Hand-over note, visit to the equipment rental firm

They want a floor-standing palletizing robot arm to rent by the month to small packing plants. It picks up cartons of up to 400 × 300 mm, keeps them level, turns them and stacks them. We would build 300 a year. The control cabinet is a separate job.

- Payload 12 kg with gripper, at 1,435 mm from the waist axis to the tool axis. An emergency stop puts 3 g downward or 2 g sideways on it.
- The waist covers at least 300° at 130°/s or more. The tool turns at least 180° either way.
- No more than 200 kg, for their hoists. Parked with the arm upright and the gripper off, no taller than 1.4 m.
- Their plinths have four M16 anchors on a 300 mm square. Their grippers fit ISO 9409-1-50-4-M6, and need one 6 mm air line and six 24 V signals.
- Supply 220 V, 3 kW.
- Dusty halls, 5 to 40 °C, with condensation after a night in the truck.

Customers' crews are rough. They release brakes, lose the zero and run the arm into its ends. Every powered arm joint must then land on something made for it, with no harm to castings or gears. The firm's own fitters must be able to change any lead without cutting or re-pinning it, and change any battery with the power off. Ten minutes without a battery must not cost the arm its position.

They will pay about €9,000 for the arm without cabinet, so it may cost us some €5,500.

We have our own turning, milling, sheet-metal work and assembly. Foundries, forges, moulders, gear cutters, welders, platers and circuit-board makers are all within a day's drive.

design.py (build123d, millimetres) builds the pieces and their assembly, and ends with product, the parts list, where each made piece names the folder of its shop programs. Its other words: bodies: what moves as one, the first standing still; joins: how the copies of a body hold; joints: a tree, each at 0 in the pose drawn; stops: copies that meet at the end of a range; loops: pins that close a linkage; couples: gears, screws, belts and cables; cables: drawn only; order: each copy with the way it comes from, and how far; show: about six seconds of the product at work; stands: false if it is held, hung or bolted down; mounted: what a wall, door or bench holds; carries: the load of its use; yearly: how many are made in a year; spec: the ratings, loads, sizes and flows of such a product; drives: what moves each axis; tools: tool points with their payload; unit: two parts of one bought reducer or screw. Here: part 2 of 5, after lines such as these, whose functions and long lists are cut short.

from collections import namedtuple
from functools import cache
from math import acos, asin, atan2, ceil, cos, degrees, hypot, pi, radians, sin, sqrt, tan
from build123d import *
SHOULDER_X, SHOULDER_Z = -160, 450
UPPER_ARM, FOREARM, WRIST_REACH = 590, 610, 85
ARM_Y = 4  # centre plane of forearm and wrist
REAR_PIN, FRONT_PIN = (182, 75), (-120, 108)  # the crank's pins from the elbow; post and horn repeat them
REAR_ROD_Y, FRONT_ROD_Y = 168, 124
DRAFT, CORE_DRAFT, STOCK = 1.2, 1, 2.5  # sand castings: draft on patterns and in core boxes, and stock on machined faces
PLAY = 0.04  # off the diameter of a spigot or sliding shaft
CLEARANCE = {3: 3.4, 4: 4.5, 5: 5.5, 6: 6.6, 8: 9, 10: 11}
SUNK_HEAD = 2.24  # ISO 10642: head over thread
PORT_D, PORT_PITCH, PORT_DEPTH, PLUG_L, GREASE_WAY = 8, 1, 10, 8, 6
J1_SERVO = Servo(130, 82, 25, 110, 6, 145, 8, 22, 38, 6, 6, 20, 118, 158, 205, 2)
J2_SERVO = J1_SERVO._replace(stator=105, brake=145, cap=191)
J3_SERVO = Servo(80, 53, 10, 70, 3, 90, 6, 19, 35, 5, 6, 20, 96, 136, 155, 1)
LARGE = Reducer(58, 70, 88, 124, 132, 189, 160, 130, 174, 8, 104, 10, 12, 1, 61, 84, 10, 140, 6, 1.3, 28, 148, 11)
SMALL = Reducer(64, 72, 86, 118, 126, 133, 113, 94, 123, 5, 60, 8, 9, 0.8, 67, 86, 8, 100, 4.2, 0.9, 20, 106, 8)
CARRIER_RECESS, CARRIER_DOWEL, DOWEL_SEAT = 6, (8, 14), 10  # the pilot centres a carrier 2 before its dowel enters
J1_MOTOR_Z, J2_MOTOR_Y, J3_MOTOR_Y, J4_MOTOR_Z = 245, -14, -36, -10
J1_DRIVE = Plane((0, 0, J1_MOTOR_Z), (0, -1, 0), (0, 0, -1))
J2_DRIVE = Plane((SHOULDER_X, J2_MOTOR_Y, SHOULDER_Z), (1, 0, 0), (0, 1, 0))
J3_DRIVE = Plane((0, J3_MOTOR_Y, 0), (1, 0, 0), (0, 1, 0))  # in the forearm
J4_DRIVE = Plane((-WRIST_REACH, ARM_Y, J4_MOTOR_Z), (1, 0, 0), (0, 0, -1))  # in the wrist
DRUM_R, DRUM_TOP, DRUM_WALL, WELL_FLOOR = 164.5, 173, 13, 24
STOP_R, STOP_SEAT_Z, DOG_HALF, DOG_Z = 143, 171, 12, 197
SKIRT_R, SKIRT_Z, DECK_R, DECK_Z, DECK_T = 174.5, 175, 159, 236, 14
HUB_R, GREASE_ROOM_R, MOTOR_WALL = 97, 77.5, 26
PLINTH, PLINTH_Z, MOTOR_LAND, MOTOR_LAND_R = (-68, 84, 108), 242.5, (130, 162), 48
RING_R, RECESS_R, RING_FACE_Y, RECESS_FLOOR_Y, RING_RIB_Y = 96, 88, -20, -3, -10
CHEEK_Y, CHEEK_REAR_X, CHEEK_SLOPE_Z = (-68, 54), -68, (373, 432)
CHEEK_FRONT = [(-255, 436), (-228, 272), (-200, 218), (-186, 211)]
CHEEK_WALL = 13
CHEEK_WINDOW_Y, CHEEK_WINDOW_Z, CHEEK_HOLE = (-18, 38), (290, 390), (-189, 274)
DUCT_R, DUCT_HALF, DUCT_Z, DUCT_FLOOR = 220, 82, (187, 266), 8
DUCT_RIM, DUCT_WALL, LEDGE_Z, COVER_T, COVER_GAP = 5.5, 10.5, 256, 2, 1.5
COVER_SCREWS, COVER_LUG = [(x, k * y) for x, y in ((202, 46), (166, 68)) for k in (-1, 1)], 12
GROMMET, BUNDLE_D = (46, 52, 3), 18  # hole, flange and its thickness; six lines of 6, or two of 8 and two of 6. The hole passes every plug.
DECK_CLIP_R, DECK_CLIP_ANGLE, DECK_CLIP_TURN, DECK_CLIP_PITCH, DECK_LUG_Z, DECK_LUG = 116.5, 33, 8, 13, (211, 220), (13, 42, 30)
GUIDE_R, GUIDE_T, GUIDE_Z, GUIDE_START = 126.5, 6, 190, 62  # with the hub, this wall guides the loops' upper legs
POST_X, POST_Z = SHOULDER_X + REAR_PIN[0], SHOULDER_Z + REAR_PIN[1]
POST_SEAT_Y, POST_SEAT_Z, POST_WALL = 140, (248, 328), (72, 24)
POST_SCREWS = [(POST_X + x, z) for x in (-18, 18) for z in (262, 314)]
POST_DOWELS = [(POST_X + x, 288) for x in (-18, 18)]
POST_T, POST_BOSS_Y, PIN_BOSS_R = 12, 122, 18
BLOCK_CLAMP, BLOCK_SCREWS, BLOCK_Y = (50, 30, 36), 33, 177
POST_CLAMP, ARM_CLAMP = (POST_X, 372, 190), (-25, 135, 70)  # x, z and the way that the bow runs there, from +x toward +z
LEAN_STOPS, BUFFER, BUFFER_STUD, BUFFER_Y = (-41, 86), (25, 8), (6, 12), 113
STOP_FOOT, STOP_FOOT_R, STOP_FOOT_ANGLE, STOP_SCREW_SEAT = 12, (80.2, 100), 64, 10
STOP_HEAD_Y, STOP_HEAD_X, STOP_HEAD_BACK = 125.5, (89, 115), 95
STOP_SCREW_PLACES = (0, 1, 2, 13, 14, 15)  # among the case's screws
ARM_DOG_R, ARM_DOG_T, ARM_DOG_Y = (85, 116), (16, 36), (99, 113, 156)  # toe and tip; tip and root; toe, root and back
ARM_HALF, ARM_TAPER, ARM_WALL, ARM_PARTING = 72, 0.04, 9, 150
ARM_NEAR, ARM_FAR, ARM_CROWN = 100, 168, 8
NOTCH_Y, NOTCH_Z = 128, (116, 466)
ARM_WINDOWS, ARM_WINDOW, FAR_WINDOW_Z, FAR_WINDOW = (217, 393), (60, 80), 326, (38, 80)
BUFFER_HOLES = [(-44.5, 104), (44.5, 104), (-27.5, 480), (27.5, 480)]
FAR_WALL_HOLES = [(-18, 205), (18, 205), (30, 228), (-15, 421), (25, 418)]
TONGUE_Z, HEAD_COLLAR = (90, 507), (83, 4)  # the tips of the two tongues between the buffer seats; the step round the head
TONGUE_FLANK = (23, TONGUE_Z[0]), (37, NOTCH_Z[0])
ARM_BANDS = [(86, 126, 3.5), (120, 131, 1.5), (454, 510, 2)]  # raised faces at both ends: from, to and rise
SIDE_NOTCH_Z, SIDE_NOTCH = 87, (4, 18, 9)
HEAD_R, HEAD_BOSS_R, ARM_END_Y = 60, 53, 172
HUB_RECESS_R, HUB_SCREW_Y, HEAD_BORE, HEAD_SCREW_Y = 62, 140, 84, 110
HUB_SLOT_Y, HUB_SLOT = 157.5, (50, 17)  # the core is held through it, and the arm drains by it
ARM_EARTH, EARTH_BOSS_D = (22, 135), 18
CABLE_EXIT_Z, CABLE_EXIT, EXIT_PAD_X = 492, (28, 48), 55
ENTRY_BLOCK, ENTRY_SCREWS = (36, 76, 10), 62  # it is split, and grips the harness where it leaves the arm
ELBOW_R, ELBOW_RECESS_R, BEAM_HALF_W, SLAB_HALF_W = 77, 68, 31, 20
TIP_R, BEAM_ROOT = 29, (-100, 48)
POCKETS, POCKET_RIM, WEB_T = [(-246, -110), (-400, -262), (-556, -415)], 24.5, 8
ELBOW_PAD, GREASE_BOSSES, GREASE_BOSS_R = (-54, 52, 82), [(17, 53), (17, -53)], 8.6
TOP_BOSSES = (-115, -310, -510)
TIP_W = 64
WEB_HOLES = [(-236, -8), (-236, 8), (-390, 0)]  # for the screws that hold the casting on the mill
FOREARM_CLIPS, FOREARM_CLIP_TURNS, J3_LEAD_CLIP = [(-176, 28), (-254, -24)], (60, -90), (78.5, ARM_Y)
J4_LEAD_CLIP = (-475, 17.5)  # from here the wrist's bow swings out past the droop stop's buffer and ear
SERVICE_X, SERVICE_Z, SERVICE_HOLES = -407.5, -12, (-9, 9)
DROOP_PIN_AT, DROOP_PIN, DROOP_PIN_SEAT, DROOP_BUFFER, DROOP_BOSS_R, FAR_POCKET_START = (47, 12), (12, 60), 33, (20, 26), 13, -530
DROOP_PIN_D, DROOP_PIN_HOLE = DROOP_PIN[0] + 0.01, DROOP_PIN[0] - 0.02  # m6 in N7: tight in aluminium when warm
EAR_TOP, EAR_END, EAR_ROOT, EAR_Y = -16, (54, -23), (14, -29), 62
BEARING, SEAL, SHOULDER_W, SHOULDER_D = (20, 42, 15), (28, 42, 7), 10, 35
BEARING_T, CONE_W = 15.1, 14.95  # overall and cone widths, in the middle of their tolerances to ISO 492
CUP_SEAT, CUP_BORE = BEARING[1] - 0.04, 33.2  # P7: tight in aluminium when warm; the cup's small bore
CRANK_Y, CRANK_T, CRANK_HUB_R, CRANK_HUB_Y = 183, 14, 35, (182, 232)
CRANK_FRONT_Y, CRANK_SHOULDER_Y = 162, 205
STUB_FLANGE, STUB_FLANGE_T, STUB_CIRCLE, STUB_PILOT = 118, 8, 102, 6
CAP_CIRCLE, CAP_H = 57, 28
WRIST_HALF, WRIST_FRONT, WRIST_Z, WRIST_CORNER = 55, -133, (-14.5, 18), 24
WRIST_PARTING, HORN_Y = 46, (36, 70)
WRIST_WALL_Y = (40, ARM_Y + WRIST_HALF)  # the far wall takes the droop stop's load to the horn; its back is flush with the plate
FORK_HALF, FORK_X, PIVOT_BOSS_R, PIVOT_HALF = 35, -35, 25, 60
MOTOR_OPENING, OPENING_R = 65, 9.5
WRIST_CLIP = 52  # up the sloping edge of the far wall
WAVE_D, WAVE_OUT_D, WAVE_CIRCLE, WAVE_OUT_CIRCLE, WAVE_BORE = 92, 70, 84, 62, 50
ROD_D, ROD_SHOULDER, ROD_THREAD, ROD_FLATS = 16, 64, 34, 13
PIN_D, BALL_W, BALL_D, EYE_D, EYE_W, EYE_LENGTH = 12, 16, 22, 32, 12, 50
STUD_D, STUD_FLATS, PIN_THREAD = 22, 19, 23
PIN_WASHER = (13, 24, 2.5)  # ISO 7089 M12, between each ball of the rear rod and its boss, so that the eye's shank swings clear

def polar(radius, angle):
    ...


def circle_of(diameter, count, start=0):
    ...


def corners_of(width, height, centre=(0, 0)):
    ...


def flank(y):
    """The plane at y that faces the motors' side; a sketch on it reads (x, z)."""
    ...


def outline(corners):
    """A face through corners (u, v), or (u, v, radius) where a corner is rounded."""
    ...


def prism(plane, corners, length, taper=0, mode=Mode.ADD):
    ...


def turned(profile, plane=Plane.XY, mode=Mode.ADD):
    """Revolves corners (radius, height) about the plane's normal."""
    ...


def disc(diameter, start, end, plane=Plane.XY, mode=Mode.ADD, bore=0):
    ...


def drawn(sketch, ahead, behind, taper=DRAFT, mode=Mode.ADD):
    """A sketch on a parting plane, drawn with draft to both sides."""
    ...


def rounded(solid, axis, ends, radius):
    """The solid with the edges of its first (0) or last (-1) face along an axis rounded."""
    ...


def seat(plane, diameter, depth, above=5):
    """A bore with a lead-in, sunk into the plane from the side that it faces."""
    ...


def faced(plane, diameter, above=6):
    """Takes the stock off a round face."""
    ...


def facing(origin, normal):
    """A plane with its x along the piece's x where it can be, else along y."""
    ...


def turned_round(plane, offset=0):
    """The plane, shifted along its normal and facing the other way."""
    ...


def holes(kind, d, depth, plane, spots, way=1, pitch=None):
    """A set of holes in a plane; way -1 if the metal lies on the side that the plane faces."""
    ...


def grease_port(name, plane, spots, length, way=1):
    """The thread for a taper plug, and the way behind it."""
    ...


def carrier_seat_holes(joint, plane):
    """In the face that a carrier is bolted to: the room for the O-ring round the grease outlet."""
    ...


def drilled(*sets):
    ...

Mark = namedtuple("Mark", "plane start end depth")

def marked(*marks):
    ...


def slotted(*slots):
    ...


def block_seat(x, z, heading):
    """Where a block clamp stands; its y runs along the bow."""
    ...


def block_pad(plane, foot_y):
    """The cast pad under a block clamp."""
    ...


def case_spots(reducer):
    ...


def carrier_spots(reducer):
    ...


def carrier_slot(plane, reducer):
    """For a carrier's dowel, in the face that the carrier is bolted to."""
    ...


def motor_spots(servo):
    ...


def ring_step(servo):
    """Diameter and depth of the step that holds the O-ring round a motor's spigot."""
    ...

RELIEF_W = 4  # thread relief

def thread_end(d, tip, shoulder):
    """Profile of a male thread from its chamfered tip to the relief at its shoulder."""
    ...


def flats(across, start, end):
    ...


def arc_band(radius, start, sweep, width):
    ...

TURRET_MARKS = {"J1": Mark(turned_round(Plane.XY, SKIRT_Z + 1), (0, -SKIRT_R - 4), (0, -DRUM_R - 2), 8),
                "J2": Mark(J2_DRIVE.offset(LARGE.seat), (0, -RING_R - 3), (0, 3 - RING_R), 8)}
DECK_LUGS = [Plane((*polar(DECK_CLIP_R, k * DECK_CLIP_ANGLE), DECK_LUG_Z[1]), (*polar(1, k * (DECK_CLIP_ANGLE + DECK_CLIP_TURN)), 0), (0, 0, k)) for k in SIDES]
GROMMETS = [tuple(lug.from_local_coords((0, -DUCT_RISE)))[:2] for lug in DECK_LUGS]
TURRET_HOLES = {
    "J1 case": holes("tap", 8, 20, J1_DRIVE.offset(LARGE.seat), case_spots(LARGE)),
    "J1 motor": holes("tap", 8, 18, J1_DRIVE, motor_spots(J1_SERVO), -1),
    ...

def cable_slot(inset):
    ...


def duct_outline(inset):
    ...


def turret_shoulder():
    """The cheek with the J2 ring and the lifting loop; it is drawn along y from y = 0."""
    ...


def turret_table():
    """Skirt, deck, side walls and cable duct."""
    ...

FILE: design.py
@cache
def turret_rooms():
    """What the cores leave hollow: the room under the deck, the duct, and the cheek"""
    ceiling, floor, ledge = DECK_Z - DECK_T, SKIRT_Z - 10, Plane.XY.offset(LEDGE_Z)
    with BuildPart() as under:
        turned([(HUB_R - 0.3, floor), (DECK_R + 1, floor), (DECK_R - 1, ceiling - 17, 20), (DECK_R - 8, ceiling, 5), (HUB_R + 0.9, ceiling, 5)])
        edge, end, wide = DECK_LUG
        for lug in DECK_LUGS:
            under_side = Plane((*tuple(lug.origin)[:2], DECK_LUG_Z[0]), lug.x_dir, (0, 0, 1))
            prism(under_side, [(edge, -wide / 2, 4), (end, -wide / 2), (end, wide / 2), (edge, wide / 2, 4)], ceiling + 1 - DECK_LUG_Z[0], -CORE_DRAFT, Mode.SUBTRACT)
        guide = arc_band(GUIDE_R, GUIDE_START, 360 - 2 * GUIDE_START, GUIDE_T + 1)
        drawn(Plane.XY.offset(ceiling + 1) * guide, 0, ceiling + 1 - GUIDE_Z, CORE_DRAFT, Mode.SUBTRACT)
        dog = [(-DRUM_R, -DOG_HALF), (-GUIDE_R, -DOG_HALF), (-GUIDE_R, DOG_HALF), (-DRUM_R, DOG_HALF)]  # a bridge from the guide wall to the skirt
        prism(Plane.XY.offset(DOG_Z), dog, ceiling + 1 - DOG_Z, -CORE_DRAFT, Mode.SUBTRACT)
        wall, bore = J1_MOTOR_Z - MOTOR_WALL, J1_SERVO.spigot / 2 - STOCK
        turned([(0, floor), (GREASE_ROOM_R + 0.3, floor), (GREASE_ROOM_R - 0.7, wall, 1), (bore + 0.2, wall), (bore - 0.5, J1_MOTOR_Z + 10), (0, J1_MOTOR_Z + 10)])
    with BuildPart() as duct:
        drawn(ledge * duct_outline(DUCT_WALL), 0, LEDGE_Z - DUCT_Z[0] - DUCT_FLOOR, CORE_DRAFT)
        drawn(ledge * cable_slot(DUCT_WALL), 0, LEDGE_Z - DECK_LUG_Z[1], CORE_DRAFT)
        for at in COVER_SCREWS:
            drawn(ledge * outline([(*c, 3) for c in corners_of(COVER_LUG, COVER_LUG, at)]), 0, LEDGE_Z - DUCT_Z[0], -CORE_DRAFT, Mode.SUBTRACT)
        for plan in (duct_outline, cable_slot):
            drawn(ledge.offset(16) * plan(DUCT_RIM - 0.3), 0, 16, CORE_DRAFT)
    (near, far), (low, high) = CHEEK_WINDOW_Y, CHEEK_WINDOW_Z
    with BuildPart() as cheek:
        with BuildSketch(flank(CHEEK_Y[1] - CHEEK_WALL)) as room:
            add(outline([(-234.5, high + 12), (-214.5, 277, 12), (-194, DECK_Z + 2, 10), (CHEEK_REAR_X - CHEEK_WALL, DECK_Z + 2, 8), (CHEEK_REAR_X - CHEEK_WALL, high + 12)]))
            with Locations((SHOULDER_X, SHOULDER_Z)):
                Circle(RING_R + 3, mode=Mode.SUBTRACT)
            fillet([v for v in room.vertices() if v.Y > 380], 4)
        extrude(amount=CHEEK_Y[1] - CHEEK_Y[0] - 2 * CHEEK_WALL)
        for a, b in ((CHEEK_FRONT[0], CHEEK_FRONT[1]), (CHEEK_FRONT[1], CHEEK_FRONT[2])):
            start, way = Vector(a[0], CHEEK_Y[0], a[1]), Vector(b[0] - a[0], 0, b[1] - a[1]).normalized()
            prism(Plane(start - way * 30, (0, 1, 0), way), [(0, 43), (43, -9), (0, -9)], hypot(b[0] - a[0], b[1] - a[1]) + 70, mode=Mode.SUBTRACT)
        prism(Plane.YZ.offset(-300), [(-70, 353), (-10, 427), (-70, 427)], 300, mode=Mode.SUBTRACT)
        window = [(near, low, 4), (far, low, 4), (far, high, 4), (near, high, 4)]
        with BuildPart(mode=Mode.PRIVATE) as mouth:
            prism(Plane.YZ.offset(-285), window, 85)
            disc(2 * RING_R + 6, -80, 80, facing((SHOULDER_X, 0, SHOULDER_Z), (0, 1, 0)), Mode.SUBTRACT)
        add(mouth.part)
        prism(Plane.YZ.offset(CHEEK_REAR_X - 17), [(*c, 12) for c in corners_of(56, 60, (0, 305))], 20)  # core print
    return under.part, duct.part, cheek.part


@cache
def turret_body():
    with BuildPart() as turret:
        add([turret_table(), turret_shoulder()])
        add(turret_rooms(), mode=Mode.SUBTRACT)
    return turret.part


@cache
def make_turret():
    with BuildPart() as turret:
        add(turret_body())
        for drive in (J1_DRIVE, J2_DRIVE):
            faced(drive.offset(LARGE.seat), 2 * HUB_R + 6)
            seat(drive.offset(LARGE.seat), LARGE.pilot, LARGE.seat - LARGE.face + 1)
            disc(J1_SERVO.spigot, -STOCK - 1, MOTOR_WALL + 1, drive, Mode.SUBTRACT)
        prism(Plane.XY.offset(J1_MOTOR_Z), [(*c, MOTOR_LAND_R + 1) for c in corners_of(*[side + 2 for side in MOTOR_LAND])], STOCK + 1, mode=Mode.SUBTRACT)
        faced(turned_round(J2_DRIVE), 2 * J2_SERVO.corner + 4)
        seat(turned_round(J2_DRIVE), *ring_step(J2_SERVO))
        step, deep = ring_step(J1_SERVO)
        disc(step, 0, deep, J1_DRIVE, Mode.SUBTRACT)
        prism(flank(POST_SEAT_Y), corners_of(POST_WALL[0] + 4, POST_SEAT_Z[1] - POST_SEAT_Z[0] + 8, (POST_X, sum(POST_SEAT_Z) / 2)), -STOCK - 3, mode=Mode.SUBTRACT)
        drilled(*TURRET_HOLES.values())
        marked(*TURRET_MARKS.values())
    return turret.part


@cache
def make_duct_cover():
    with BuildPart() as cover:
        with BuildSketch():
            add([duct_outline(DUCT_RIM + COVER_GAP), cable_slot(DUCT_RIM + COVER_GAP)])
            with Locations(*GROMMETS):
                Circle(GROMMET[0] / 2, mode=Mode.SUBTRACT)
            with Locations(*COVER_SCREWS):
                Circle(CLEARANCE[5] / 2, mode=Mode.SUBTRACT)
        extrude(amount=COVER_T)
    return cover.part


POST_BACK_Y, POST_SCREW_Y, POST_EYE_Y = POST_SEAT_Y + POST_T, POST_SEAT_Y + POST_T + 1, REAR_ROD_Y - BALL_W / 2 - PIN_WASHER[2]
POST_BLOCK, POST_EARTH = block_seat(*POST_CLAMP), (POST_X, 420)
POST_HOLES = {
    "screw": holes("drill", CLEARANCE[8], POST_T + 4, flank(POST_SEAT_Y), POST_SCREWS),
    "dowel": holes("ream", 8, POST_T + 5, flank(POST_SEAT_Y), POST_DOWELS),
    "pin": holes("tap", 12, PIN_THREAD + 4, flank(POST_EYE_Y), [(POST_X, POST_Z)], -1),
    "clamp": holes("tap", 6, 12, POST_BLOCK, circle_of(BLOCK_SCREWS, 2)),
    "earth": holes("tap", 6, 12.5, flank(POST_BACK_Y), [POST_EARTH], -1),
}


@cache
def post_body():
    low, high = POST_SEAT_Z
    with BuildPart() as post:
        with BuildSketch(flank(POST_BACK_Y), mode=Mode.PRIVATE) as blade:
            side = [(31, low, 5), (31, high + 6, 20), (23, high + 30, 20), (15, POST_Z)]
            add(outline([(POST_X + x, *rest) for x, *rest in side] + [(POST_X - x, *rest) for x, *rest in side[::-1]]))
        drawn(blade.sketch, POST_T - 1, 0, 3)
        pad = [(*c, 4) for c in corners_of(59, high - low - 3, (POST_X, (low + high) / 2))]
        prism(flank(POST_SEAT_Y + 2), pad, 2 + STOCK, 3)
        prism(flank(POST_BACK_Y), pad, -1 - STOCK, 3)
        with BuildPart(mode=Mode.PRIVATE) as rib:
            side = [(7.5, high + 6), (7.5, POST_Z - 25, 20), (14, POST_Z - 10)]  # it flares into the boss
            prism(flank(POST_SEAT_Y + 2), [(POST_X + x, *rest) for x, *rest in side] + [(POST_X - x, *rest) for x, *rest in side[::-1]], POST_SEAT_Y - POST_BOSS_Y - 4, 4)
            split(bisect_by=Plane((POST_X, POST_SEAT_Y + 2, high + 6), z_dir=(0, 5, 2)))
        add(rib.part)
        block_pad(POST_BLOCK, POST_BACK_Y)
        turned([(0, POST_BOSS_Y), (PIN_BOSS_R - 0.7, POST_BOSS_Y, 2), (PIN_BOSS_R, POST_BACK_Y), (PIN_BOSS_R - 0.4, POST_EYE_Y + STOCK), (0, POST_EYE_Y + STOCK)],
               facing((POST_X, 0, POST_Z), (0, 1, 0)))
    return post.part


@cache
def make_rod_post():
    with BuildPart() as post:
        add(post_body())
        low, high = POST_SEAT_Z
        for y, way in ((POST_SEAT_Y, 1), (POST_SCREW_Y, -1)):
            prism(flank(y), corners_of(70, high - low + 4, (POST_X, (low + high) / 2)), way * (STOCK + 1), mode=Mode.SUBTRACT)
        faced(facing((POST_X, POST_EYE_Y, POST_Z), (0, 1, 0)), 2 * PIN_BOSS_R + 4)
        faced(POST_BLOCK, 2 * BLOCK_CLAMP[0])
        drilled(*POST_HOLES.values())
    return post.part


# The shoulder's stop has its origin on the shoulder's axis
def leaned(point, lean):
    """A point (x, z) of the upper arm, at that lean."""
    return Vector(point[0], 0, point[1]).rotate(Axis.Y, -lean)


STOP_SEAT_Y = J2_MOTOR_Y + LARGE.flange
STOP_AXIS = facing((0, STOP_SEAT_Y, 0), (0, 1, 0))
STOP_SCREWS = [case_spots(LARGE)[k] for k in STOP_SCREW_PLACES]
FLANK_FOOT, FLANK_TOP = (leaned(end, LEAN_STOPS[0]) + Vector(0, BUFFER_Y, 0) for end in TONGUE_FLANK)
FLANK_WAY = (FLANK_TOP - FLANK_FOOT).normalized()
BUFFER_SEATS = [Plane((FLANK_FOOT + FLANK_TOP) / 2, FLANK_WAY, (-FLANK_WAY.Z, 0, FLANK_WAY.X)).offset(-BUFFER[1]), facing((sum(STOP_HEAD_X) / 2, BUFFER_Y, 0), (0, 0, -1))]
SHOULDER_STOP_HOLES = {
    "screw": holes("drill", CLEARANCE[8], STOP_FOOT + 2, STOP_AXIS, STOP_SCREWS, -1),
    "screw face": holes("spot", 15, STOP_FOOT - STOP_SCREW_SEAT, STOP_AXIS.offset(STOP_FOOT), STOP_SCREWS),
    **{name: holes("tap", BUFFER_STUD[0], BUFFER_STUD[1] + 2, plane, [(0, 0)]) for name, plane in zip(("upper buffer", "lower buffer"), BUFFER_SEATS)},
}


@cache
def shoulder_stop_body():
    """A curved foot, and a head that stands on it; both are drawn along y from the foot's underside."""
    parting, (inner, outer), (front, back) = flank(STOP_SEAT_Y - STOCK), STOP_FOOT_R, STOP_HEAD_X
    top = [BUFFER_SEATS[0].from_local_coords((k * (BUFFER[0] / 2 + 2), 0, STOCK)) for k in (1, -1)]
    with BuildPart() as stop:
        with BuildSketch(parting, mode=Mode.PRIVATE) as foot:
            Circle(outer)
            Circle(inner - STOCK, mode=Mode.SUBTRACT)
            add(outline([(0, 0), polar(2 * outer, -STOP_FOOT_ANGLE), (2 * outer, 0), polar(2 * outer, STOP_FOOT_ANGLE)]), mode=Mode.INTERSECT)
            fillet(foot.vertices(), 4)
        drawn(foot.sketch, 0, STOP_FOOT + STOCK, 2)
        head = [(front - 1, -STOCK, 2), (back + 1, -STOCK, 2), (back + 1, 30, 10), *[(p.X, p.Z, 2) for p in top], (STOP_HEAD_BACK, 28, 8), (STOP_HEAD_BACK, 10, 5)]
        drawn(parting * outline(head), 0, STOP_HEAD_Y - STOP_SEAT_Y + STOCK)
    return stop.part


@cache
def make_shoulder_stop():
    with BuildPart() as stop:
        add(shoulder_stop_body())
        split(bisect_by=STOP_AXIS, keep=Keep.TOP)
        disc(2 * STOP_FOOT_R[0], -1, STOP_FOOT + 1, STOP_AXIS, Mode.SUBTRACT)
        for plane in BUFFER_SEATS:
            pad = Plane((plane.origin.X, STOP_HEAD_Y, plane.origin.Z), (0, -1, 0), plane.z_dir)
            prism(pad, [(-1, -BUFFER[0]), (BUFFER[0] + 1, -BUFFER[0]), (BUFFER[0] + 1, BUFFER[0]), (-1, BUFFER[0])], STOCK + 1, mode=Mode.SUBTRACT)
        drilled(*SHOULDER_STOP_HOLES.values())
    return stop.part


# ================================================================ upper arm
ARM_HUB = facing((0, J2_MOTOR_Y + LARGE.out, 0), (0, 1, 0))  # on the J2 carrier
ARM_HEAD = facing((0, J3_MOTOR_Y + SMALL.out, UPPER_ARM), (0, 1, 0))  # on the J3 carrier
ARM_END = facing((0, ARM_END_Y, UPPER_ARM), (0, 1, 0))
HUB_PLATE, HEAD_PLATE = HUB_SCREW_Y - ARM_HUB.origin.Y, HEAD_SCREW_Y - ARM_HEAD.origin.Y
STUB_SCREWS = circle_of(STUB_CIRCLE, 6)
HUB_FLOOR, EXIT_PAD = flank(HUB_SCREW_Y + 2), facing((EXIT_PAD_X, ARM_PARTING, CABLE_EXIT_Z), (1, 0, 0))
ARM_BLOCK = block_seat(*ARM_CLAMP)
HEAD_OUTLET = facing((HEAD_BOSS_R + 0.5, ARM_HEAD.origin.Y + HEAD_PLATE / 2, UPPER_ARM), (1, 0, 0))
ARM_MARKS = [Mark(flank(ARM_NEAR - band[2]), (0, tip - 4 * way), (0, tip + 10 * way), 3) for tip, way, band in zip(TONGUE_Z, (1, -1), ARM_BANDS[::2])]
ARM_SLOTS = {"J2": carrier_slot(ARM_HUB, LARGE), "J3": carrier_slot(ARM_HEAD, SMALL)}
UPPER_ARM_HOLES = {
    "J2 screw": holes("drill", CLEARANCE[10], HUB_PLATE + 4, ARM_HUB, carrier_spots(LARGE), -1),
    **carrier_seat_holes("J2", ARM_HUB),
    **grease_port("J2 outlet", HUB_FLOOR, [(0, 0)], HUB_PLATE + 2, -1),
    "J3 screw": holes("drill", CLEARANCE[8], HEAD_PLATE + 4, ARM_HEAD, carrier_spots(SMALL), -1),
    **carrier_seat_holes("J3", ARM_HEAD),
    "J3 grease": holes("drill", GREASE_WAY + 2, HEAD_PLATE / 2 + 4, ARM_HEAD, [(0, 0)], -1),
    **grease_port("J3 outlet", HEAD_OUTLET, [(0, 0)], HEAD_BOSS_R),
    "buffer": holes("tap", 6, 13, flank(NOTCH_Y), BUFFER_HOLES),
    "J2 screw face": holes("spot", 18, 3, ARM_HUB.offset(HUB_PLATE + 3), carrier_spots(LARGE)),
    "J3 screw face": holes("spot", 15, 3, ARM_HEAD.offset(HEAD_PLATE + 3), carrier_spots(SMALL)),
    "earth": holes("tap", 6, 14, flank(BLOCK_Y), [ARM_EARTH], -1),
    "clamp": holes("tap", 6, 16, ARM_BLOCK, circle_of(BLOCK_SCREWS, 2)),
    "entry block": holes("tap", 5, 12, EXIT_PAD, circle_of(ENTRY_SCREWS, 2, 90)),
    "crank shaft": holes("tap", 6, 15, ARM_END, STUB_SCREWS),
    "far wall": holes("tap", 6, 14, flank(ARM_FAR + ARM_CROWN), FAR_WALL_HOLES, -1),
}


def arm_section(z, inset=0):
    """The upper arm across z: a crowned face between two bevels toward the motors, upright sides, a crowned back."""
    half = ARM_HALF - ARM_TAPER * z - inset
    near, far, side = ARM_NEAR + inset, ARM_FAR - inset, half - 0.7
    bevel = [(half - 19 + inset * 0.6, near + 6), (side, near + 21 - inset * 0.55)]
    with BuildSketch(Plane.XY.offset(z)) as section:
        with BuildLine():
            for k in (-1, 1):
                Polyline(*[(k * x, y) for x, y in (*bevel, (half, ARM_PARTING), (side, far))])
            ThreePointArc((-bevel[0][0], near + 6), (0, near), bevel[0])
            ThreePointArc((-side, far), (0, far + ARM_CROWN), (side, far))
        make_face()
    return section.sketch.face()

def arm_window(z, size, y):
    """A window's outline: rounded corners between sides that bow out."""
    w, h = size[0] / 2, size[1] / 2
    return flank(y) * outline([(3 - w, z - h, 15), (w - 3, z - h, 15), (w + 0.8, z, 120), (w - 3, z + h, 15), (3 - w, z + h, 15), (-w - 0.8, z, 120)])


@cache
def upper_arm_core():
    """The hollow, its windows, the slot into the hub, and the way by which the harness leaves under the elbow."""
    low, high = NOTCH_Z
    with BuildPart() as core:
        loft([arm_section(z, ARM_WALL) for z in (ARM_HALF + 8, UPPER_ARM - HEAD_R - 2)], ruled=True)
        for z, way, floor in ((low + 10, -1, NOTCH_Y + ARM_WALL + 1), (high - 10, 1, NOTCH_Y + ARM_WALL - 1.5)):
            prism(Plane.YZ.offset(-100), [(80, z), (floor, z, 5), (floor, z + way * 120), (80, z + way * 120)], 200, mode=Mode.SUBTRACT)
        prism(Plane.XY.offset(HUB_RECESS_R - 14), [(*c, 5) for c in corners_of(*HUB_SLOT, (0, HUB_SLOT_Y))], 40)
        for z in ARM_WINDOWS:
            extrude(arm_window(z, ARM_WINDOW, NOTCH_Y), NOTCH_Y - ARM_NEAR + 25)
        extrude(arm_window(FAR_WINDOW_Z, FAR_WINDOW, ARM_FAR + ARM_CROWN + 25), 50)
        prism(Plane.YZ.offset(15), [(*c, 6) for c in corners_of(*CABLE_EXIT, (ARM_PARTING, CABLE_EXIT_Z))], 60)
    return core.part


@cache
def upper_arm_body():
    low, high = NOTCH_Z
    slope = tan(radians(DRAFT))
    with BuildPart() as arm:
        loft([arm_section(z) for z in (8, UPPER_ARM - 20)], ruled=True)
        for start, end, rise in ARM_BANDS:
            with BuildPart(mode=Mode.PRIVATE) as band:
                extrude(arm_section(start - 1, -rise), end - start + 2, dir=(0, 0, 1))
                prism(flank(NOTCH_Y), corners_of(2 * (ARM_HALF - ARM_TAPER * end) - 1.8, end - start, (0, (start + end) / 2)), 40, DRAFT, Mode.INTERSECT)
            add(band.part)
        with BuildPart(mode=Mode.PRIVATE) as keep:
            side = [TONGUE_FLANK[0], (*TONGUE_FLANK[1], 2), (90, low), (90, high), (20, high, 2), (9, TONGUE_Z[1])]
            prism(flank(NOTCH_Y), side + [(-x, *rest) for x, *rest in side[::-1]], 40, 2)
            prism(flank(NOTCH_Y), corners_of(200, 2 * UPPER_ARM + 200), -60)
            r, rise = HEAD_COLLAR
            turned([(0, NOTCH_Y - rise), (r + 0.5, NOTCH_Y - rise, 2), (r + 2, NOTCH_Y + 1), (0, NOTCH_Y + 1)], facing((0, 0, UPPER_ARM), (0, 1, 0)))
        add(keep.part, mode=Mode.INTERSECT)
        with BuildPart(mode=Mode.PRIVATE) as pad:  # on the front, blended into the side at both ends, and bevelled toward the motors
            drawn(flank(ARM_PARTING) * outline([(-48, 378), (-55.5, 378), (-56.3, 384, 3), (-64, 384, 4), (-63, 441, 4), (-54, 441, 3), (-52.8, 447), (-48, 447)]), 29, 17, 2)
            prism(Plane.XY.offset(370), [(-70, 133), (-62, 127, 6), (-53, 120), (-70, 110)], 90, mode=Mode.SUBTRACT)
        add(pad.part)
        block_pad(ARM_BLOCK, ARM_FAR)
        turned([(0, ARM_FAR), (EARTH_BOSS_D / 2 + 0.5, ARM_FAR), (EARTH_BOSS_D / 2, BLOCK_Y + STOCK), (0, BLOCK_Y + STOCK)], facing((ARM_EARTH[0], 0, ARM_EARTH[1]), (0, 1, 0)))
        # the dog for the shoulder's lower buffer; its toe reaches over the reducer's case
        (toe, tip), (thin, thick), (toe_y, root_y, back_y), face = ARM_DOG_R, ARM_DOG_T, ARM_DOG_Y, -BUFFER[1] + 0.8
        for start, near, far in ((ARM_HALF - 12, root_y, back_y), (toe, toe_y, ARM_PARTING)):
            deep = thin + (thick - thin) * (tip - start) / (tip - ARM_HALF + 12)
            dog = [(*c[:2], 3) for c in ((start, face), (tip, face), (tip, face - thin), (start, face - deep))]
            drawn(flank(ARM_PARTING).rotated((0, LEAN_STOPS[1], 0)) * outline(dog), ARM_PARTING - near, far - ARM_PARTING)
        wide, long, deep = SIDE_NOTCH
        for k in (-1, 1):
            notch = corners_of(4 * wide, long, (k * (ARM_HALF - ARM_TAPER * SIDE_NOTCH_Z + wide), SIDE_NOTCH_Z))
            prism(flank(NOTCH_Y + deep), [(*c, 3) for c in notch], deep + 1, -3, Mode.SUBTRACT)
        wide, long, _ = ENTRY_BLOCK
        with BuildPart(mode=Mode.PRIVATE) as pad:  # for the entry block; round ends and a bevel leave it blunt when it is faced
            drawn(flank(ARM_PARTING) * outline([(*c, 8) for c in corners_of(20, long + 5, (EXIT_PAD_X + STOCK - 10, CABLE_EXIT_Z))]), wide / 2 + 2, wide / 2 + 0.5)
            x, y = EXIT_PAD_X - 2, ARM_PARTING - wide / 2 - 3
            prism(Plane.XY.offset(CABLE_EXIT_Z - long), [(x, y), (x + 6, y + 6), (x + 6, y)], 2 * long, mode=Mode.SUBTRACT)
        add(pad.part)
        # hub and head, with their recesses for the screw heads
        rim = ARM_HUB.origin.Y - CARRIER_RECESS - STOCK
        land, floor = LARGE.carrier / 2 - STOCK, HUB_SCREW_Y + 2
        hub = facing((0, 0, 0), (0, 1, 0))
        turned([(0, rim + CARRIER_RECESS), (land - 0.2, rim + CARRIER_RECESS), (land, rim), (ARM_HALF + 0.5 - (ARM_PARTING - rim) * slope, rim), (ARM_HALF + 0.5, ARM_PARTING),
                (ARM_HALF - 0.1, ARM_FAR + 2, 4), (0, ARM_FAR + 2)], hub)
        turned([(0, floor), (HUB_RECESS_R, floor, 1.5), (HUB_RECESS_R + 1.5, 185), (0, 185)], hub, Mode.SUBTRACT)
        rim, land, floor = ARM_HEAD.origin.Y - CARRIER_RECESS - STOCK, SMALL.carrier / 2 - STOCK, HEAD_SCREW_Y + 2
        head = facing((0, 0, UPPER_ARM), (0, 1, 0))
        turned([(0, rim + CARRIER_RECESS), (land - 0.2, rim + CARRIER_RECESS), (land, rim), (HEAD_BOSS_R, rim), (HEAD_BOSS_R + 1, NOTCH_Y - 1, 3), (HEAD_R - 0.6, NOTCH_Y - 1, 2),
                (HEAD_R, ARM_PARTING), (HEAD_R - 0.7, BLOCK_Y + STOCK), (0, BLOCK_Y + STOCK)], head)  # the casting lies on this end and the clamp's pad
        turned([(0, floor), (HEAD_BORE / 2 - STOCK - 1.5, floor, 1.5), (HEAD_BORE / 2 - STOCK + 0.3, 185), (0, 185)], head, Mode.SUBTRACT)
    return arm.part


@cache
def upper_arm_casting():
    with BuildPart() as arm:
        add(upper_arm_body())
        add(upper_arm_core(), mode=Mode.SUBTRACT)
        crown = min((face for face in arm.faces() if len(face.inner_wires()) == len(ARM_WINDOWS)), key=lambda face: face.center().Y)
        fillet([edge for wire in crown.inner_wires() for edge in wire.edges()], 2.5)
    return arm.part


@cache
def make_upper_arm():
    with BuildPart() as arm:
        add(upper_arm_casting())
        faced(ARM_BLOCK, 3 * BLOCK_CLAMP[0])
        for plane, reducer, rim in ((ARM_HUB, LARGE, ARM_HALF), (ARM_HEAD, SMALL, HEAD_BOSS_R)):
            face = turned_round(plane, -CARRIER_RECESS)
            faced(face, 2 * rim + 6)
            seat(face, reducer.carrier, CARRIER_RECESS)
        faced(ARM_END, 2 * HEAD_R + 6, 10)
        seat(ARM_END, HEAD_BORE, STUB_PILOT + 1)
        prism(EXIT_PAD, corners_of(ENTRY_BLOCK[0] + 6, ENTRY_BLOCK[1] + 8), STOCK + 1, mode=Mode.SUBTRACT)
        drilled(*UPPER_ARM_HOLES.values())
        slotted(*ARM_SLOTS.values())
        marked(*ARM_MARKS)
    return arm.part


# ================================================================ forearm
BEAM_FAR = flank(ARM_Y + BEAM_HALF_W)
ELBOW_FLOOR_Y, ELBOW_RIB_Y, GREASE_BOSS_Y = -9, -21, -16
TIP = facing((-FOREARM, ARM_Y, 0), (0, 1, 0))
SERVICE_SCREWS = [(SERVICE_X, SERVICE_Z + z) for z in SERVICE_HOLES]
J3_CLIP_PAD = facing((*J3_LEAD_CLIP, 0), (1, 0, 0))
ELBOW_ROOM = J3_MOTOR_Y + SMALL.seat - ARM_Y - 3  # the pilot is bored this deep, so that the grease inlets open in a machined wall
DROOP_PIN_SPOT = (DROOP_PIN_AT[0] - FOREARM, DROOP_PIN_AT[1])
FOREARM_MARK = Mark(J3_DRIVE.offset(SMALL.seat), (0, ELBOW_R), (0, ELBOW_R - 7), 5)
FOREARM_HOLES = {
    "web": holes("drill", CLEARANCE[5], WEB_T + 1, flank(ARM_Y + WEB_T / 2), WEB_HOLES, -1),
    "case": holes("tap", 5, 14, J3_DRIVE.offset(SMALL.seat), case_spots(SMALL)),
    "clip": holes("tap", 5, 12, BEAM_FAR, [*FOREARM_CLIPS, J4_LEAD_CLIP], -1),
    "J3 clip": holes("tap", 5, 10.5, J3_CLIP_PAD, [(0, 0)]),
    "bracket": holes("tap", 5, 12, BEAM_FAR, SERVICE_SCREWS, -1),
    "droop pin": holes("ream", DROOP_PIN_HOLE, DROOP_PIN_SEAT, BEAM_FAR, [DROOP_PIN_SPOT], -1),
    "motor": holes("tap", 6, 14, J3_DRIVE, motor_spots(J3_SERVO), -1),
    **grease_port("inlet", flank(GREASE_BOSS_Y), GREASE_BOSSES, 27),
}


def beam_half(x):
    """Half the forearm's depth at x."""
    return TIP_R + (BEAM_ROOT[1] - TIP_R) * (x + FOREARM) / (BEAM_ROOT[0] + FOREARM)


def beam_outline(inset, ring, blend):
    with BuildSketch() as beam:
        tip = TIP_R - inset
        with BuildLine():
            Polyline((-FOREARM, tip), (0, beam_half(0) - inset), (0, inset - beam_half(0)), (-FOREARM, -tip))
            ThreePointArc((-FOREARM, -tip), (-FOREARM - tip, 0), (-FOREARM, tip))
        make_face()
        Circle(ring)
        fillet([v for v in beam.vertices() if -ring < v.X < -10], blend)
    return beam.sketch


@cache
def forearm_body():
    parting, axis = flank(ARM_Y), facing((0, 0, 0), (0, 1, 0))
    seat_y, pad_y = J3_MOTOR_Y + SMALL.seat + STOCK, J3_MOTOR_Y - STOCK
    with BuildPart() as arm:
        drawn(parting * beam_outline(0, ELBOW_R, 60), SLAB_HALF_W, SLAB_HALF_W, 2)
        fillet(arm.edges().group_by(Axis.Y)[0] + arm.edges().group_by(Axis.Y)[-1], 4)
        for way in (1, -1):
            face = (flank(ARM_Y - way * (SLAB_HALF_W - 6)) * beam_outline(7, ELBOW_R - 1, 14)).face()
            with BuildPart(mode=Mode.PRIVATE) as frame:
                extrude(face if way > 0 else -face, BEAM_HALF_W - SLAB_HALF_W + 6, taper=6)
                fillet(frame.edges().group_by(Axis.Y)[0 if way > 0 else -1], 2.5)
            add(frame.part)
        left, right, top = ELBOW_PAD
        with BuildSketch(parting, mode=Mode.PRIVATE) as pad:
            add(outline([(left, 45), (right, 45), (right, top, 2), (left, top, 2)]))
        drawn(pad.sketch, 12, 29, 2)
        with BuildSketch(parting, mode=Mode.PRIVATE) as bosses:
            with Locations(*[(x, beam_half(x) - 2) for x in TOP_BOSSES]):
                RectangleRounded(14, 7, 2)
        drawn(bosses.sketch, 7, 7, 4)
        drawn(parting * outline([(*c, 2) for c in corners_of(8, 16, (J3_LEAD_CLIP[0] - 4, 0))]), 8, 8)  # for the clip of the J3 leads
        turned([(0, 20), (ELBOW_R - 5, 20), (ELBOW_R - 5.5, seat_y), (0, seat_y)], axis)
        reach = TIP_W / 2 + STOCK
        turned([(0, -reach), (TIP_R - 2.2, -reach), (TIP_R - 1, 0), (TIP_R - 2.2, reach), (0, reach)], TIP)
        # three pockets in each side
        for way in (1, -1):
            for start, end in POCKETS:
                start = start if way > 0 else max(start, FAR_POCKET_START)
                shape = [(x, k * (beam_half(x) - POCKET_RIM), 5) for x, k in ((start, -1), (end, -1), (end, 1), (start, 1))]
                face = flank(ARM_Y - way * (BEAM_HALF_W + 1)) * outline(shape)
                with BuildPart(mode=Mode.PRIVATE) as pocket:
                    extrude(-face if way > 0 else face, BEAM_HALF_W + 1 - WEB_T / 2, taper=2)
                    fillet(pocket.edges().group_by(Axis.Y)[-1 if way > 0 else 0], 3)
                add(pocket.part, mode=Mode.SUBTRACT)
        fillet([edge for face in arm.faces().filter_by(Axis.Y) if len(face.inner_wires()) >= len(POCKETS) for wire in face.inner_wires() if wire.length > 100
                for edge in wire.edges() if abs(abs(face.center().Y - ARM_Y) - BEAM_HALF_W) < 0.01], 2)
        boss = facing((DROOP_PIN_SPOT[0], ARM_Y, DROOP_PIN_SPOT[1]), (0, 1, 0))
        turned([(0, 0), (DROOP_BOSS_R + 1, 0), (DROOP_BOSS_R, BEAM_HALF_W, 1), (0, BEAM_HALF_W)], boss)
        # the motor's recess with its pad, ribs and grease bosses
        turned([(0, ELBOW_FLOOR_Y), (ELBOW_RECESS_R - 0.7, ELBOW_FLOOR_Y, 3), (ELBOW_RECESS_R + 0.3, -40), (0, -40)], axis, Mode.SUBTRACT)
        floor = flank(ELBOW_FLOOR_Y + 1)
        prism(floor, [(*c, 8) for c in corners_of(J3_SERVO.frame + 8, J3_SERVO.frame + 8)], ELBOW_FLOOR_Y + 1 - pad_y, 3)
        for size in ((16, 2 * ELBOW_RECESS_R + 4), (2 * ELBOW_RECESS_R + 4, 16)):
            add(rounded(drawn(floor * outline(corners_of(*size)), ELBOW_FLOOR_Y + 1 - ELBOW_RIB_Y, 0, 6, Mode.PRIVATE)[0], Axis.Y, [0], 2))
        with BuildSketch(floor, mode=Mode.PRIVATE) as ports:
            with Locations(*GREASE_BOSSES):
                Circle(GREASE_BOSS_R)
        drawn(ports.sketch, ELBOW_FLOOR_Y + 1 - GREASE_BOSS_Y, 0, 4)
        for x, z in GREASE_BOSSES:  # the nook between boss, rib and pad is filled
            prism(floor, corners_of(x + 6, 14, (x / 2 + 3, z * 0.85)), ELBOW_FLOOR_Y - GREASE_BOSS_Y, 4)
        # grease room and motor bore
        bore, room = J3_SERVO.spigot / 2 - STOCK, SMALL.pilot / 2 - STOCK
        turned([(0, pad_y - 1), (bore + 0.2, pad_y - 1), (bore - 0.8, ARM_Y), (room - 0.9, ARM_Y, 3), (room + 0.1, seat_y + 1), (0, seat_y + 1)], axis, Mode.SUBTRACT)
        room = SHOULDER_D / 2 - STOCK
        turned([(0, -reach - 1), (room + 1, -reach - 1), (room, 0), (room + 1, reach + 1), (0, reach + 1)], TIP, Mode.SUBTRACT)
    return arm.part


@cache
def make_forearm():
    with BuildPart() as arm:
        add(forearm_body())
        faced(J3_DRIVE.offset(SMALL.seat), 2 * ELBOW_R)
        seat(J3_DRIVE.offset(SMALL.seat), SMALL.pilot, ELBOW_ROOM)
        faced(turned_round(J3_DRIVE), 2 * ELBOW_RECESS_R - 6)
        disc(J3_SERVO.spigot, 0, ARM_Y - J3_MOTOR_Y + 1, J3_DRIVE, Mode.SUBTRACT)
        seat(turned_round(J3_DRIVE), *ring_step(J3_SERVO))
        for face in (TIP.offset(TIP_W / 2), turned_round(TIP, -TIP_W / 2)):
            faced(face, 2 * TIP_R + 2)
            seat(face, CUP_SEAT, (TIP_W - SHOULDER_W) / 2)
        disc(SHOULDER_D, -TIP_W, TIP_W, TIP, Mode.SUBTRACT)
        drilled(*FOREARM_HOLES.values())
        marked(FOREARM_MARK)
    return arm.part


# ================================================================ bell crank
CRANK_REAR_Y = REAR_ROD_Y + BALL_W / 2 + PIN_WASHER[2]
CRANK_HUB = facing((0, 0, 0), (0, 1, 0))
CAP_SCREWS = circle_of(CAP_CIRCLE, 4, 45)
CRANK_HOLES = {
    "front pin": holes("tap", 12, PIN_THREAD + 4, flank(CRANK_FRONT_Y), [FRONT_PIN]),
    "rear pin": holes("tap", 12, PIN_THREAD + 2, flank(CRANK_REAR_Y), [REAR_PIN]),
    "cap": holes("tap", 4, 11, CRANK_HUB.offset(CRANK_HUB_Y[1]), CAP_SCREWS),
}


@cache
def crank_body():
    middle, back = CRANK_Y + CRANK_T / 2, CRANK_Y + CRANK_T + 2
    with BuildPart() as crank:
        with BuildSketch(flank(middle), mode=Mode.PRIVATE) as plate:
            with BuildLine():
                Polyline((-126, 94), (-118, 119.5), (184, 87), (178, 59))
                ThreePointArc((178, 59), (100, 40), (22, -12))
                Line((22, -12), (-28, -6))
                ThreePointArc((-28, -6), (-66, 54), (-126, 94))
            make_face()
        drawn(plate.sketch, CRANK_T / 2, CRANK_T / 2, 3)
        with BuildPart(mode=Mode.PRIVATE) as window:
            face = flank(middle) * outline([(-77, 91, 5), (127, 70, 5), (34, 39, 20), (-20, 39, 20)])
            for side in (face, -face):
                extrude(side, CRANK_T, taper=-3)
        add(window.part, mode=Mode.SUBTRACT)
        for (x, z), start, r in ((FRONT_PIN, CRANK_FRONT_Y, PIN_BOSS_R), (REAR_PIN, CRANK_REAR_Y, PIN_BOSS_R - 1)):
            turned([(0, start - STOCK), (r - 0.8, start - STOCK), (r, middle), (r - 0.3, back, 1.5), (0, back)], facing((x, 0, z), (0, 1, 0)))
        near, far = CRANK_HUB_Y[0] - STOCK, CRANK_HUB_Y[1] + STOCK
        turned([(0, near), (CRANK_HUB_R - 0.3, near), (CRANK_HUB_R, middle), (CRANK_HUB_R - 1, far), (0, far)], CRANK_HUB)
        room = SHOULDER_D / 2 - STOCK
        turned([(0, near - 1), (room, near - 1), (room - 0.4, middle), (room + 0.9, far + 1), (0, far + 1)], CRANK_HUB, Mode.SUBTRACT)
    return crank.part


@cache
def make_bell_crank():
    near, far = CRANK_HUB_Y
    with BuildPart() as crank:
        add(crank_body())
        for face, depth in ((turned_round(CRANK_HUB, near), CRANK_SHOULDER_Y - near), (CRANK_HUB.offset(far), far - CRANK_SHOULDER_Y - SHOULDER_W)):
            faced(face, 2 * CRANK_HUB_R + 2)
            seat(face, CUP_SEAT, depth)
        disc(SHOULDER_D, near, far, CRANK_HUB, Mode.SUBTRACT)
        for (x, z), y in ((FRONT_PIN, CRANK_FRONT_Y), (REAR_PIN, CRANK_REAR_Y)):
            faced(facing((x, y, z), (0, -1, 0)), 2 * PIN_BOSS_R + 2)
        drilled(*CRANK_HOLES.values())
    return crank.part


# ================================================================ wrist bracket, from the pivot
PIVOT = facing((0, ARM_Y, 0), (0, 1, 0))
WAVE_SCREWS = circle_of(WAVE_CIRCLE, 12)
WALL_EDGE = Vector(-3, WRIST_PARTING, 24), Vector(FRONT_PIN[0] + 12, WRIST_PARTING, FRONT_PIN[1] + 11)  # the far wall's slope, up to the horn
UP_THE_WALL = (WALL_EDGE[1] - WALL_EDGE[0]).normalized()
WRIST_CLIP_SEAT = Plane(WALL_EDGE[0] + UP_THE_WALL * WRIST_CLIP, UP_THE_WALL, (UP_THE_WALL.Z, 0, -UP_THE_WALL.X))
WRIST_MARK = Mark(J4_DRIVE.offset(J4_MOTOR_Z - WRIST_Z[0]), (0, -WRIST_HALF - 4), (0, 1.5 - WRIST_HALF), 5)
WRIST_HOLES = {
    "gear": holes("tap", 3, 12, J4_DRIVE, WAVE_SCREWS),
    "clip": holes("tap", 5, 12, WRIST_CLIP_SEAT, [(0, 0)]),
    "stud": holes("tap", 12, PIN_THREAD + 2, flank(HORN_Y[1]), [FRONT_PIN], -1),
}
FORK_R = 9.5
# The droops at which the buffer meets the ear and the wall's edge
DROOP_PIN_R, DROOP_PIN_ANGLE = hypot(*DROOP_PIN_AT), degrees(atan2(*DROOP_PIN_AT[::-1]))
DROOP_STOPS = (degrees(asin((EAR_TOP + DROOP_BUFFER[0] / 2) / DROOP_PIN_R)) - DROOP_PIN_ANGLE,
               degrees(atan2(WRIST_CLIP_SEAT.z_dir.Z, WRIST_CLIP_SEAT.z_dir.X) + acos((WALL_EDGE[0].dot(WRIST_CLIP_SEAT.z_dir) + DROOP_BUFFER[0] / 2) / DROOP_PIN_R)) - DROOP_PIN_ANGLE)


def fork_gap(stock):
    half, start = FORK_HALF - stock, FORK_X + stock
    return [(start, ARM_Y - half, FORK_R), (60, ARM_Y - half), (60, ARM_Y + half), (start, ARM_Y + half, FORK_R)]


@cache
def wrist_body():
    """The bracket with its fork still closed; it is drawn along y from the far wall."""
    parting, (low, high), (inner, outer) = flank(WRIST_PARTING), WRIST_Z, WRIST_WALL_Y
    near, far, slope, (x, z) = ARM_Y - WRIST_HALF, ARM_Y + WRIST_HALF, tan(radians(DRAFT)), FRONT_PIN
    with BuildPart() as wrist:
        # plate and front wall, the far wall up to the horn
        with BuildSketch(parting, mode=Mode.PRIVATE) as plate:
            add(outline([(WRIST_FRONT - 2, low), (0, low), (0, high), (WRIST_FRONT + 9, high, 4), (WRIST_FRONT + 7, z - 6), (WRIST_FRONT - 2, z - 6)]))
        drawn(plate.sketch, WRIST_PARTING - near, far - WRIST_PARTING)
        with BuildSketch(Plane.YZ.offset(WRIST_FRONT - 10), mode=Mode.PRIVATE) as sweep:
            with BuildLine():
                RadiusArc((near + 6, high - 1), (HORN_Y[0] + 2, z - 5), -92)
                Polyline((HORN_Y[0] + 2, z - 5), (HORN_Y[0] + 2, 140), (near - 9, 140), (near - 9, high - 1.3), (near + 6, high - 1))
            make_face()
        extrude(sweep.sketch, 26, mode=Mode.SUBTRACT)
        with BuildSketch(parting, mode=Mode.PRIVATE) as wall:
            add(outline([(WRIST_FRONT + 4, 0), (-2, 0), *[(p.X, p.Z) for p in WALL_EDGE], (WRIST_FRONT + 4, z)]))
        drawn(wall.sketch, WRIST_PARTING - inner, outer - WRIST_PARTING, 3)
        corner = [(WRIST_FRONT - 9, near - 9), (0, near - 9), (0, near), (WRIST_FRONT, near, WRIST_CORNER), (WRIST_FRONT - 2.2, WRIST_PARTING), (WRIST_FRONT - 9, WRIST_PARTING)]
        prism(Plane.XY.offset(-30), [(u, v - 0.01, *r) for u, v, *r in corner], 170, mode=Mode.SUBTRACT)
        corner = [(WRIST_FRONT - 9, WRIST_PARTING), (WRIST_FRONT - 2.2, WRIST_PARTING), (WRIST_FRONT + 6, far + 0.1, 10), (WRIST_FRONT + 30, far + 0.1), (WRIST_FRONT - 9, far + 9)]
        prism(Plane.XY.offset(-30), corner, 170, mode=Mode.SUBTRACT)
        # a rib along the near arm of the fork
        with BuildSketch(flank(near + 1), mode=Mode.PRIVATE) as rib:
            SlotCenterPoint((-40, 1.5), (-70, 1.5), 14)
        drawn(rib.sketch, 3.5, 0, 30)
        ear = [(0, EAR_TOP), (0, 1 - PIVOT_BOSS_R), (*EAR_ROOT, 8), (*EAR_END, 3), (EAR_END[0], EAR_TOP, 2)]
        drawn(parting * outline(ear), WRIST_PARTING - inner, EAR_Y - WRIST_PARTING)
        end = PIVOT_HALF + STOCK
        at = WRIST_PARTING - ARM_Y
        turned([(0, -end), (PIVOT_BOSS_R - 0.5, -end), (PIVOT_BOSS_R - 0.5 + (at + end) * slope, at), (PIVOT_BOSS_R + 1.3, end), (0, end)], PIVOT)
        turned([(0, HORN_Y[0]), (PIN_BOSS_R - 1, HORN_Y[0], 2), (PIN_BOSS_R - 0.5, WRIST_PARTING), (PIN_BOSS_R - 0.9, HORN_Y[1] + STOCK), (0, HORN_Y[1] + STOCK)], facing((x, 0, z), (0, 1, 0)))
    return wrist.part


@cache
def make_wrist_bracket():
    with BuildPart() as wrist:
        add(wrist_body())
        prism(Plane.XY.offset(-30), fork_gap(0), 60, mode=Mode.SUBTRACT)
        disc(WAVE_D, 0, 8, J4_DRIVE, Mode.SUBTRACT)
        prism(J4_DRIVE, [(*c, OPENING_R) for c in corners_of(MOTOR_OPENING, MOTOR_OPENING)], J4_MOTOR_Z - WRIST_Z[1] - 2, mode=Mode.SUBTRACT)
        near, far = turned_round(PIVOT, -PIVOT_HALF), PIVOT.offset(PIVOT_HALF)
        for face, bore in ((near, BEARING[0]), (far, SEAL[0])):
            faced(face, 2 * PIVOT_BOSS_R + 6)
            seat(face, bore, PIVOT_HALF)
        faced(facing((FRONT_PIN[0], HORN_Y[1], FRONT_PIN[1]), (0, 1, 0)), 2 * PIN_BOSS_R + 4)
        drilled(*WRIST_HOLES.values())
        marked(WRIST_MARK)
    return wrist.part


# ================================================================ turned pieces, about their own z
PIN_FIT = PIN_D - 0.03
ROD_PIN_HEAD, ROD_PIN_FLATS = (20, 3, 15, 7), 13  # collar across and high, boss across and top
ROD_PIN_TIP = -BALL_W - PIN_THREAD + 2


def rod_pin_profile():
    collar, collar_h, boss, top = ROD_PIN_HEAD
    return [(0, ROD_PIN_TIP), *thread_end(12, ROD_PIN_TIP, 1 - BALL_W), (PIN_FIT / 2, 1 - BALL_W), (PIN_FIT / 2, 0), (collar / 2, 0),
            (collar / 2, collar_h - 0.5), (collar / 2 - 0.5, collar_h), (boss / 2, collar_h), (boss / 2, top - 0.5), (boss / 2 - 0.5, top), (0, top)]


@cache
def make_rod_pin():
    with BuildPart() as pin:
        turned(rod_pin_profile())
        flats(ROD_PIN_FLATS, ROD_PIN_HEAD[1], ROD_PIN_HEAD[3] + 1)
    return pin.part


CRANK_STUD, HORN_STUD = CRANK_FRONT_Y - FRONT_ROD_Y - BALL_W / 2, FRONT_ROD_Y - BALL_W / 2 - HORN_Y[1]  # shoulder to ball
STUD_END, STUD_FLAT_L = BALL_W + 17, 12


HORN_STUD_HOLES = {"pin": holes("tap", 12, PIN_THREAD + 2, Plane.XY.offset(HORN_STUD), [(0, 0)])}


def stud_profile(length):
    """From the thread that holds a stud to the shoulder under the ball."""
    r = STUD_D / 2
    return [(0, 2 - PIN_THREAD), *thread_end(12, 2 - PIN_THREAD, 0), (r, 0), (r, length - 4), (8, length - 1), (8, length)]


def crank_stud_profile():
    ball, end = CRANK_STUD + BALL_W - RELIEF_W, CRANK_STUD + STUD_END
    return [*stud_profile(CRANK_STUD), (PIN_FIT / 2, CRANK_STUD), (PIN_FIT / 2, ball), *thread_end(12, end, ball)[::-1], (0, end)]


@cache
def make_crank_stud():
    with BuildPart() as stud:
        turned(crank_stud_profile())
        flats(STUD_FLATS, 0, STUD_FLAT_L)
    return stud.part


@cache
def make_horn_stud():
    with BuildPart() as stud:
        turned([*stud_profile(HORN_STUD), (0, HORN_STUD)])
        flats(STUD_FLATS, 0, STUD_FLAT_L)
        drilled(*HORN_STUD_HOLES.values())
    return stud.part


ROD_FLAT_L = 16


def tie_rod_profile(pins):
    """A rod between pins that far apart, from its middle; one thread is right-handed and one left-handed."""
    r, half = ROD_D / 2, pins / 2 - ROD_SHOULDER
    end = [(0, -half - ROD_THREAD), *thread_end(12, -half - ROD_THREAD, -half), (r - 0.5, -half), (r, 0.5 - half)]
    return end + [(radius, -z) for radius, z in end[::-1]]


def tie_rod(pins):
    half = pins / 2 - ROD_SHOULDER
    with BuildPart() as rod:
        turned(tie_rod_profile(pins))
        for start in (-half, half - ROD_FLAT_L):
            for k in (-1, 1):
                prism(Plane.XY.offset(start), corners_of(40, 10, (0, k * (ROD_FLATS / 2 + 5))), ROD_FLAT_L, mode=Mode.SUBTRACT)
    return rod.part


@cache
def make_rear_tie_rod():
    return tie_rod(UPPER_ARM)


@cache
def make_front_tie_rod():
    return tie_rod(FOREARM)


STUB_LAND = CRANK_SHOULDER_Y - BEARING_T - ARM_END_Y  # where the first cone sits
STUB_JOURNAL = STUB_LAND + 2 * BEARING_T + SHOULDER_W - 1
NUT_END = 26  # of a pivot shaft, for its washer and lock nut
STUB_TIP = STUB_JOURNAL + NUT_END
STUB_HOLES = {
    "screw": holes("drill", CLEARANCE[6], STUB_FLANGE_T + 1, Plane.XY.offset(STUB_FLANGE_T), STUB_SCREWS),
    "screw seat": holes("sink", 6 * SUNK_HEAD, 0, Plane.XY.offset(STUB_FLANGE_T), STUB_SCREWS),
}


def nut_end(shoulder, tip):
    """The M16 end of a pivot shaft; its thread runs out under the washer."""
    return [(8, shoulder), (8, tip - 1.4), (6.6, tip), (0, tip)]


def crank_shaft_profile():
    """The stub on which the crank swings"""
    pilot, flange, land, journal = (HEAD_BORE - PLAY) / 2, STUB_FLANGE / 2, SEAL[0] / 2, BEARING[0] / 2
    return [(0, -STUB_PILOT), (pilot - 0.5, -STUB_PILOT), (pilot, 0.5 - STUB_PILOT), (pilot, 0), (flange, 0), (flange, STUB_FLANGE_T - 0.5), (flange - 0.5, STUB_FLANGE_T),
            (land, STUB_FLANGE_T), (land, STUB_LAND - 1), (land - 0.5, STUB_LAND), (journal, STUB_LAND), (journal, STUB_JOURNAL - 0.5), (journal - 0.5, STUB_JOURNAL),
            *nut_end(STUB_JOURNAL, STUB_TIP)]


@cache
def make_crank_shaft():
    with BuildPart() as shaft:
        turned(crank_shaft_profile())
        drilled(*STUB_HOLES.values())
    return shaft.part


CAP_FLANGE_T, CAP_DOME, CAP_PILOT = 4, 46, 2
CAP_HOLES = {"screw": holes("drill", CLEARANCE[4], CAP_FLANGE_T + 1, Plane.XY, CAP_SCREWS, -1)}

def crank_cap_profile():
    """Closes the crank's hub over its nut"""
    pilot, rim, dome, room = (CUP_SEAT - PLAY) / 2, CRANK_HUB_R - 1, CAP_DOME / 2, SHOULDER_D / 2
    return [(0, CAP_H - 3), (room, CAP_H - 3), (room, -CAP_PILOT), (pilot - 0.5, -CAP_PILOT), (pilot, 0.5 - CAP_PILOT), (pilot, 0), (rim, 0),
            (rim, CAP_FLANGE_T - 0.5), (rim - 0.5, CAP_FLANGE_T), (dome, CAP_FLANGE_T), (dome, CAP_H - 2), (dome - 2, CAP_H), (0, CAP_H)]


@cache
def make_crank_cap():
    with BuildPart() as cap:
        turned(crank_cap_profile())
        drilled(*CAP_HOLES.values())
    return cap.part


WRIST_HEAD_T, WRIST_JOURNAL, WRIST_LEAD_IN = 4, 2 * PIVOT_HALF + 1, 1.5  # the lead-in picks up the preload sleeve
WRIST_TIP = WRIST_JOURNAL + NUT_END
WRIST_KEY, WRIST_KEY_DEPTH = 8, 9  # a hexagon socket holds the shaft while its nut is tightened
WRIST_SHAFT_HOLES = {"socket": holes("drill", WRIST_KEY, WRIST_KEY_DEPTH + 5, Plane.XY.offset(-WRIST_HEAD_T), [(0, 0)], -1)}


def wrist_shaft_profile():
    head, journal = PIVOT_BOSS_R - 0.5, (BEARING[0] - 0.03) / 2
    return [(0, -WRIST_HEAD_T), (head - 1, -WRIST_HEAD_T), (head, 1 - WRIST_HEAD_T), (head, 0), (journal, 0), (journal, WRIST_JOURNAL - WRIST_LEAD_IN),
            (journal - WRIST_LEAD_IN, WRIST_JOURNAL), *nut_end(WRIST_JOURNAL, WRIST_TIP)]


@cache
def make_wrist_shaft():
    with BuildPart() as shaft:
        turned(wrist_shaft_profile())
        drilled(*WRIST_SHAFT_HOLES.values())
        hexagon(WRIST_KEY, -WRIST_HEAD_T, WRIST_KEY_DEPTH - WRIST_HEAD_T, Mode.SUBTRACT)
    return shaft.part


# Sleeves on the bearing journals: outside diameter and length
CONE_END = SHOULDER_W / 2 + BEARING_T
SLEEVE_BORE = BEARING[0] + 0.1
SHORT_SLEEVE, LONG_SLEEVE = (SEAL[0], FORK_HALF - CONE_END), (SEAL[0] - PLAY, PIVOT_HALF + 2 - CONE_END)
# Two cones stand 10 to 10.7 apart once their cups are pressed in. Each pivot is first built on an arbor with a gauge sleeve and its end float is read;
# the preload sleeve is then ground to the gauge less float and preload. Its collar holds it near the middle until the shaft comes, and passes a seated cup.
GAUGE_SLEEVE, PRELOAD = 11, 0.03
CONE_GAP, PRELOAD_BLANK, SLEEVE_COLLAR = 2 * (CONE_END - CONE_W), 10.9, (CUP_BORE - 1.2, 4)
PRELOAD_SLEEVE = (26, CONE_GAP, SLEEVE_COLLAR)
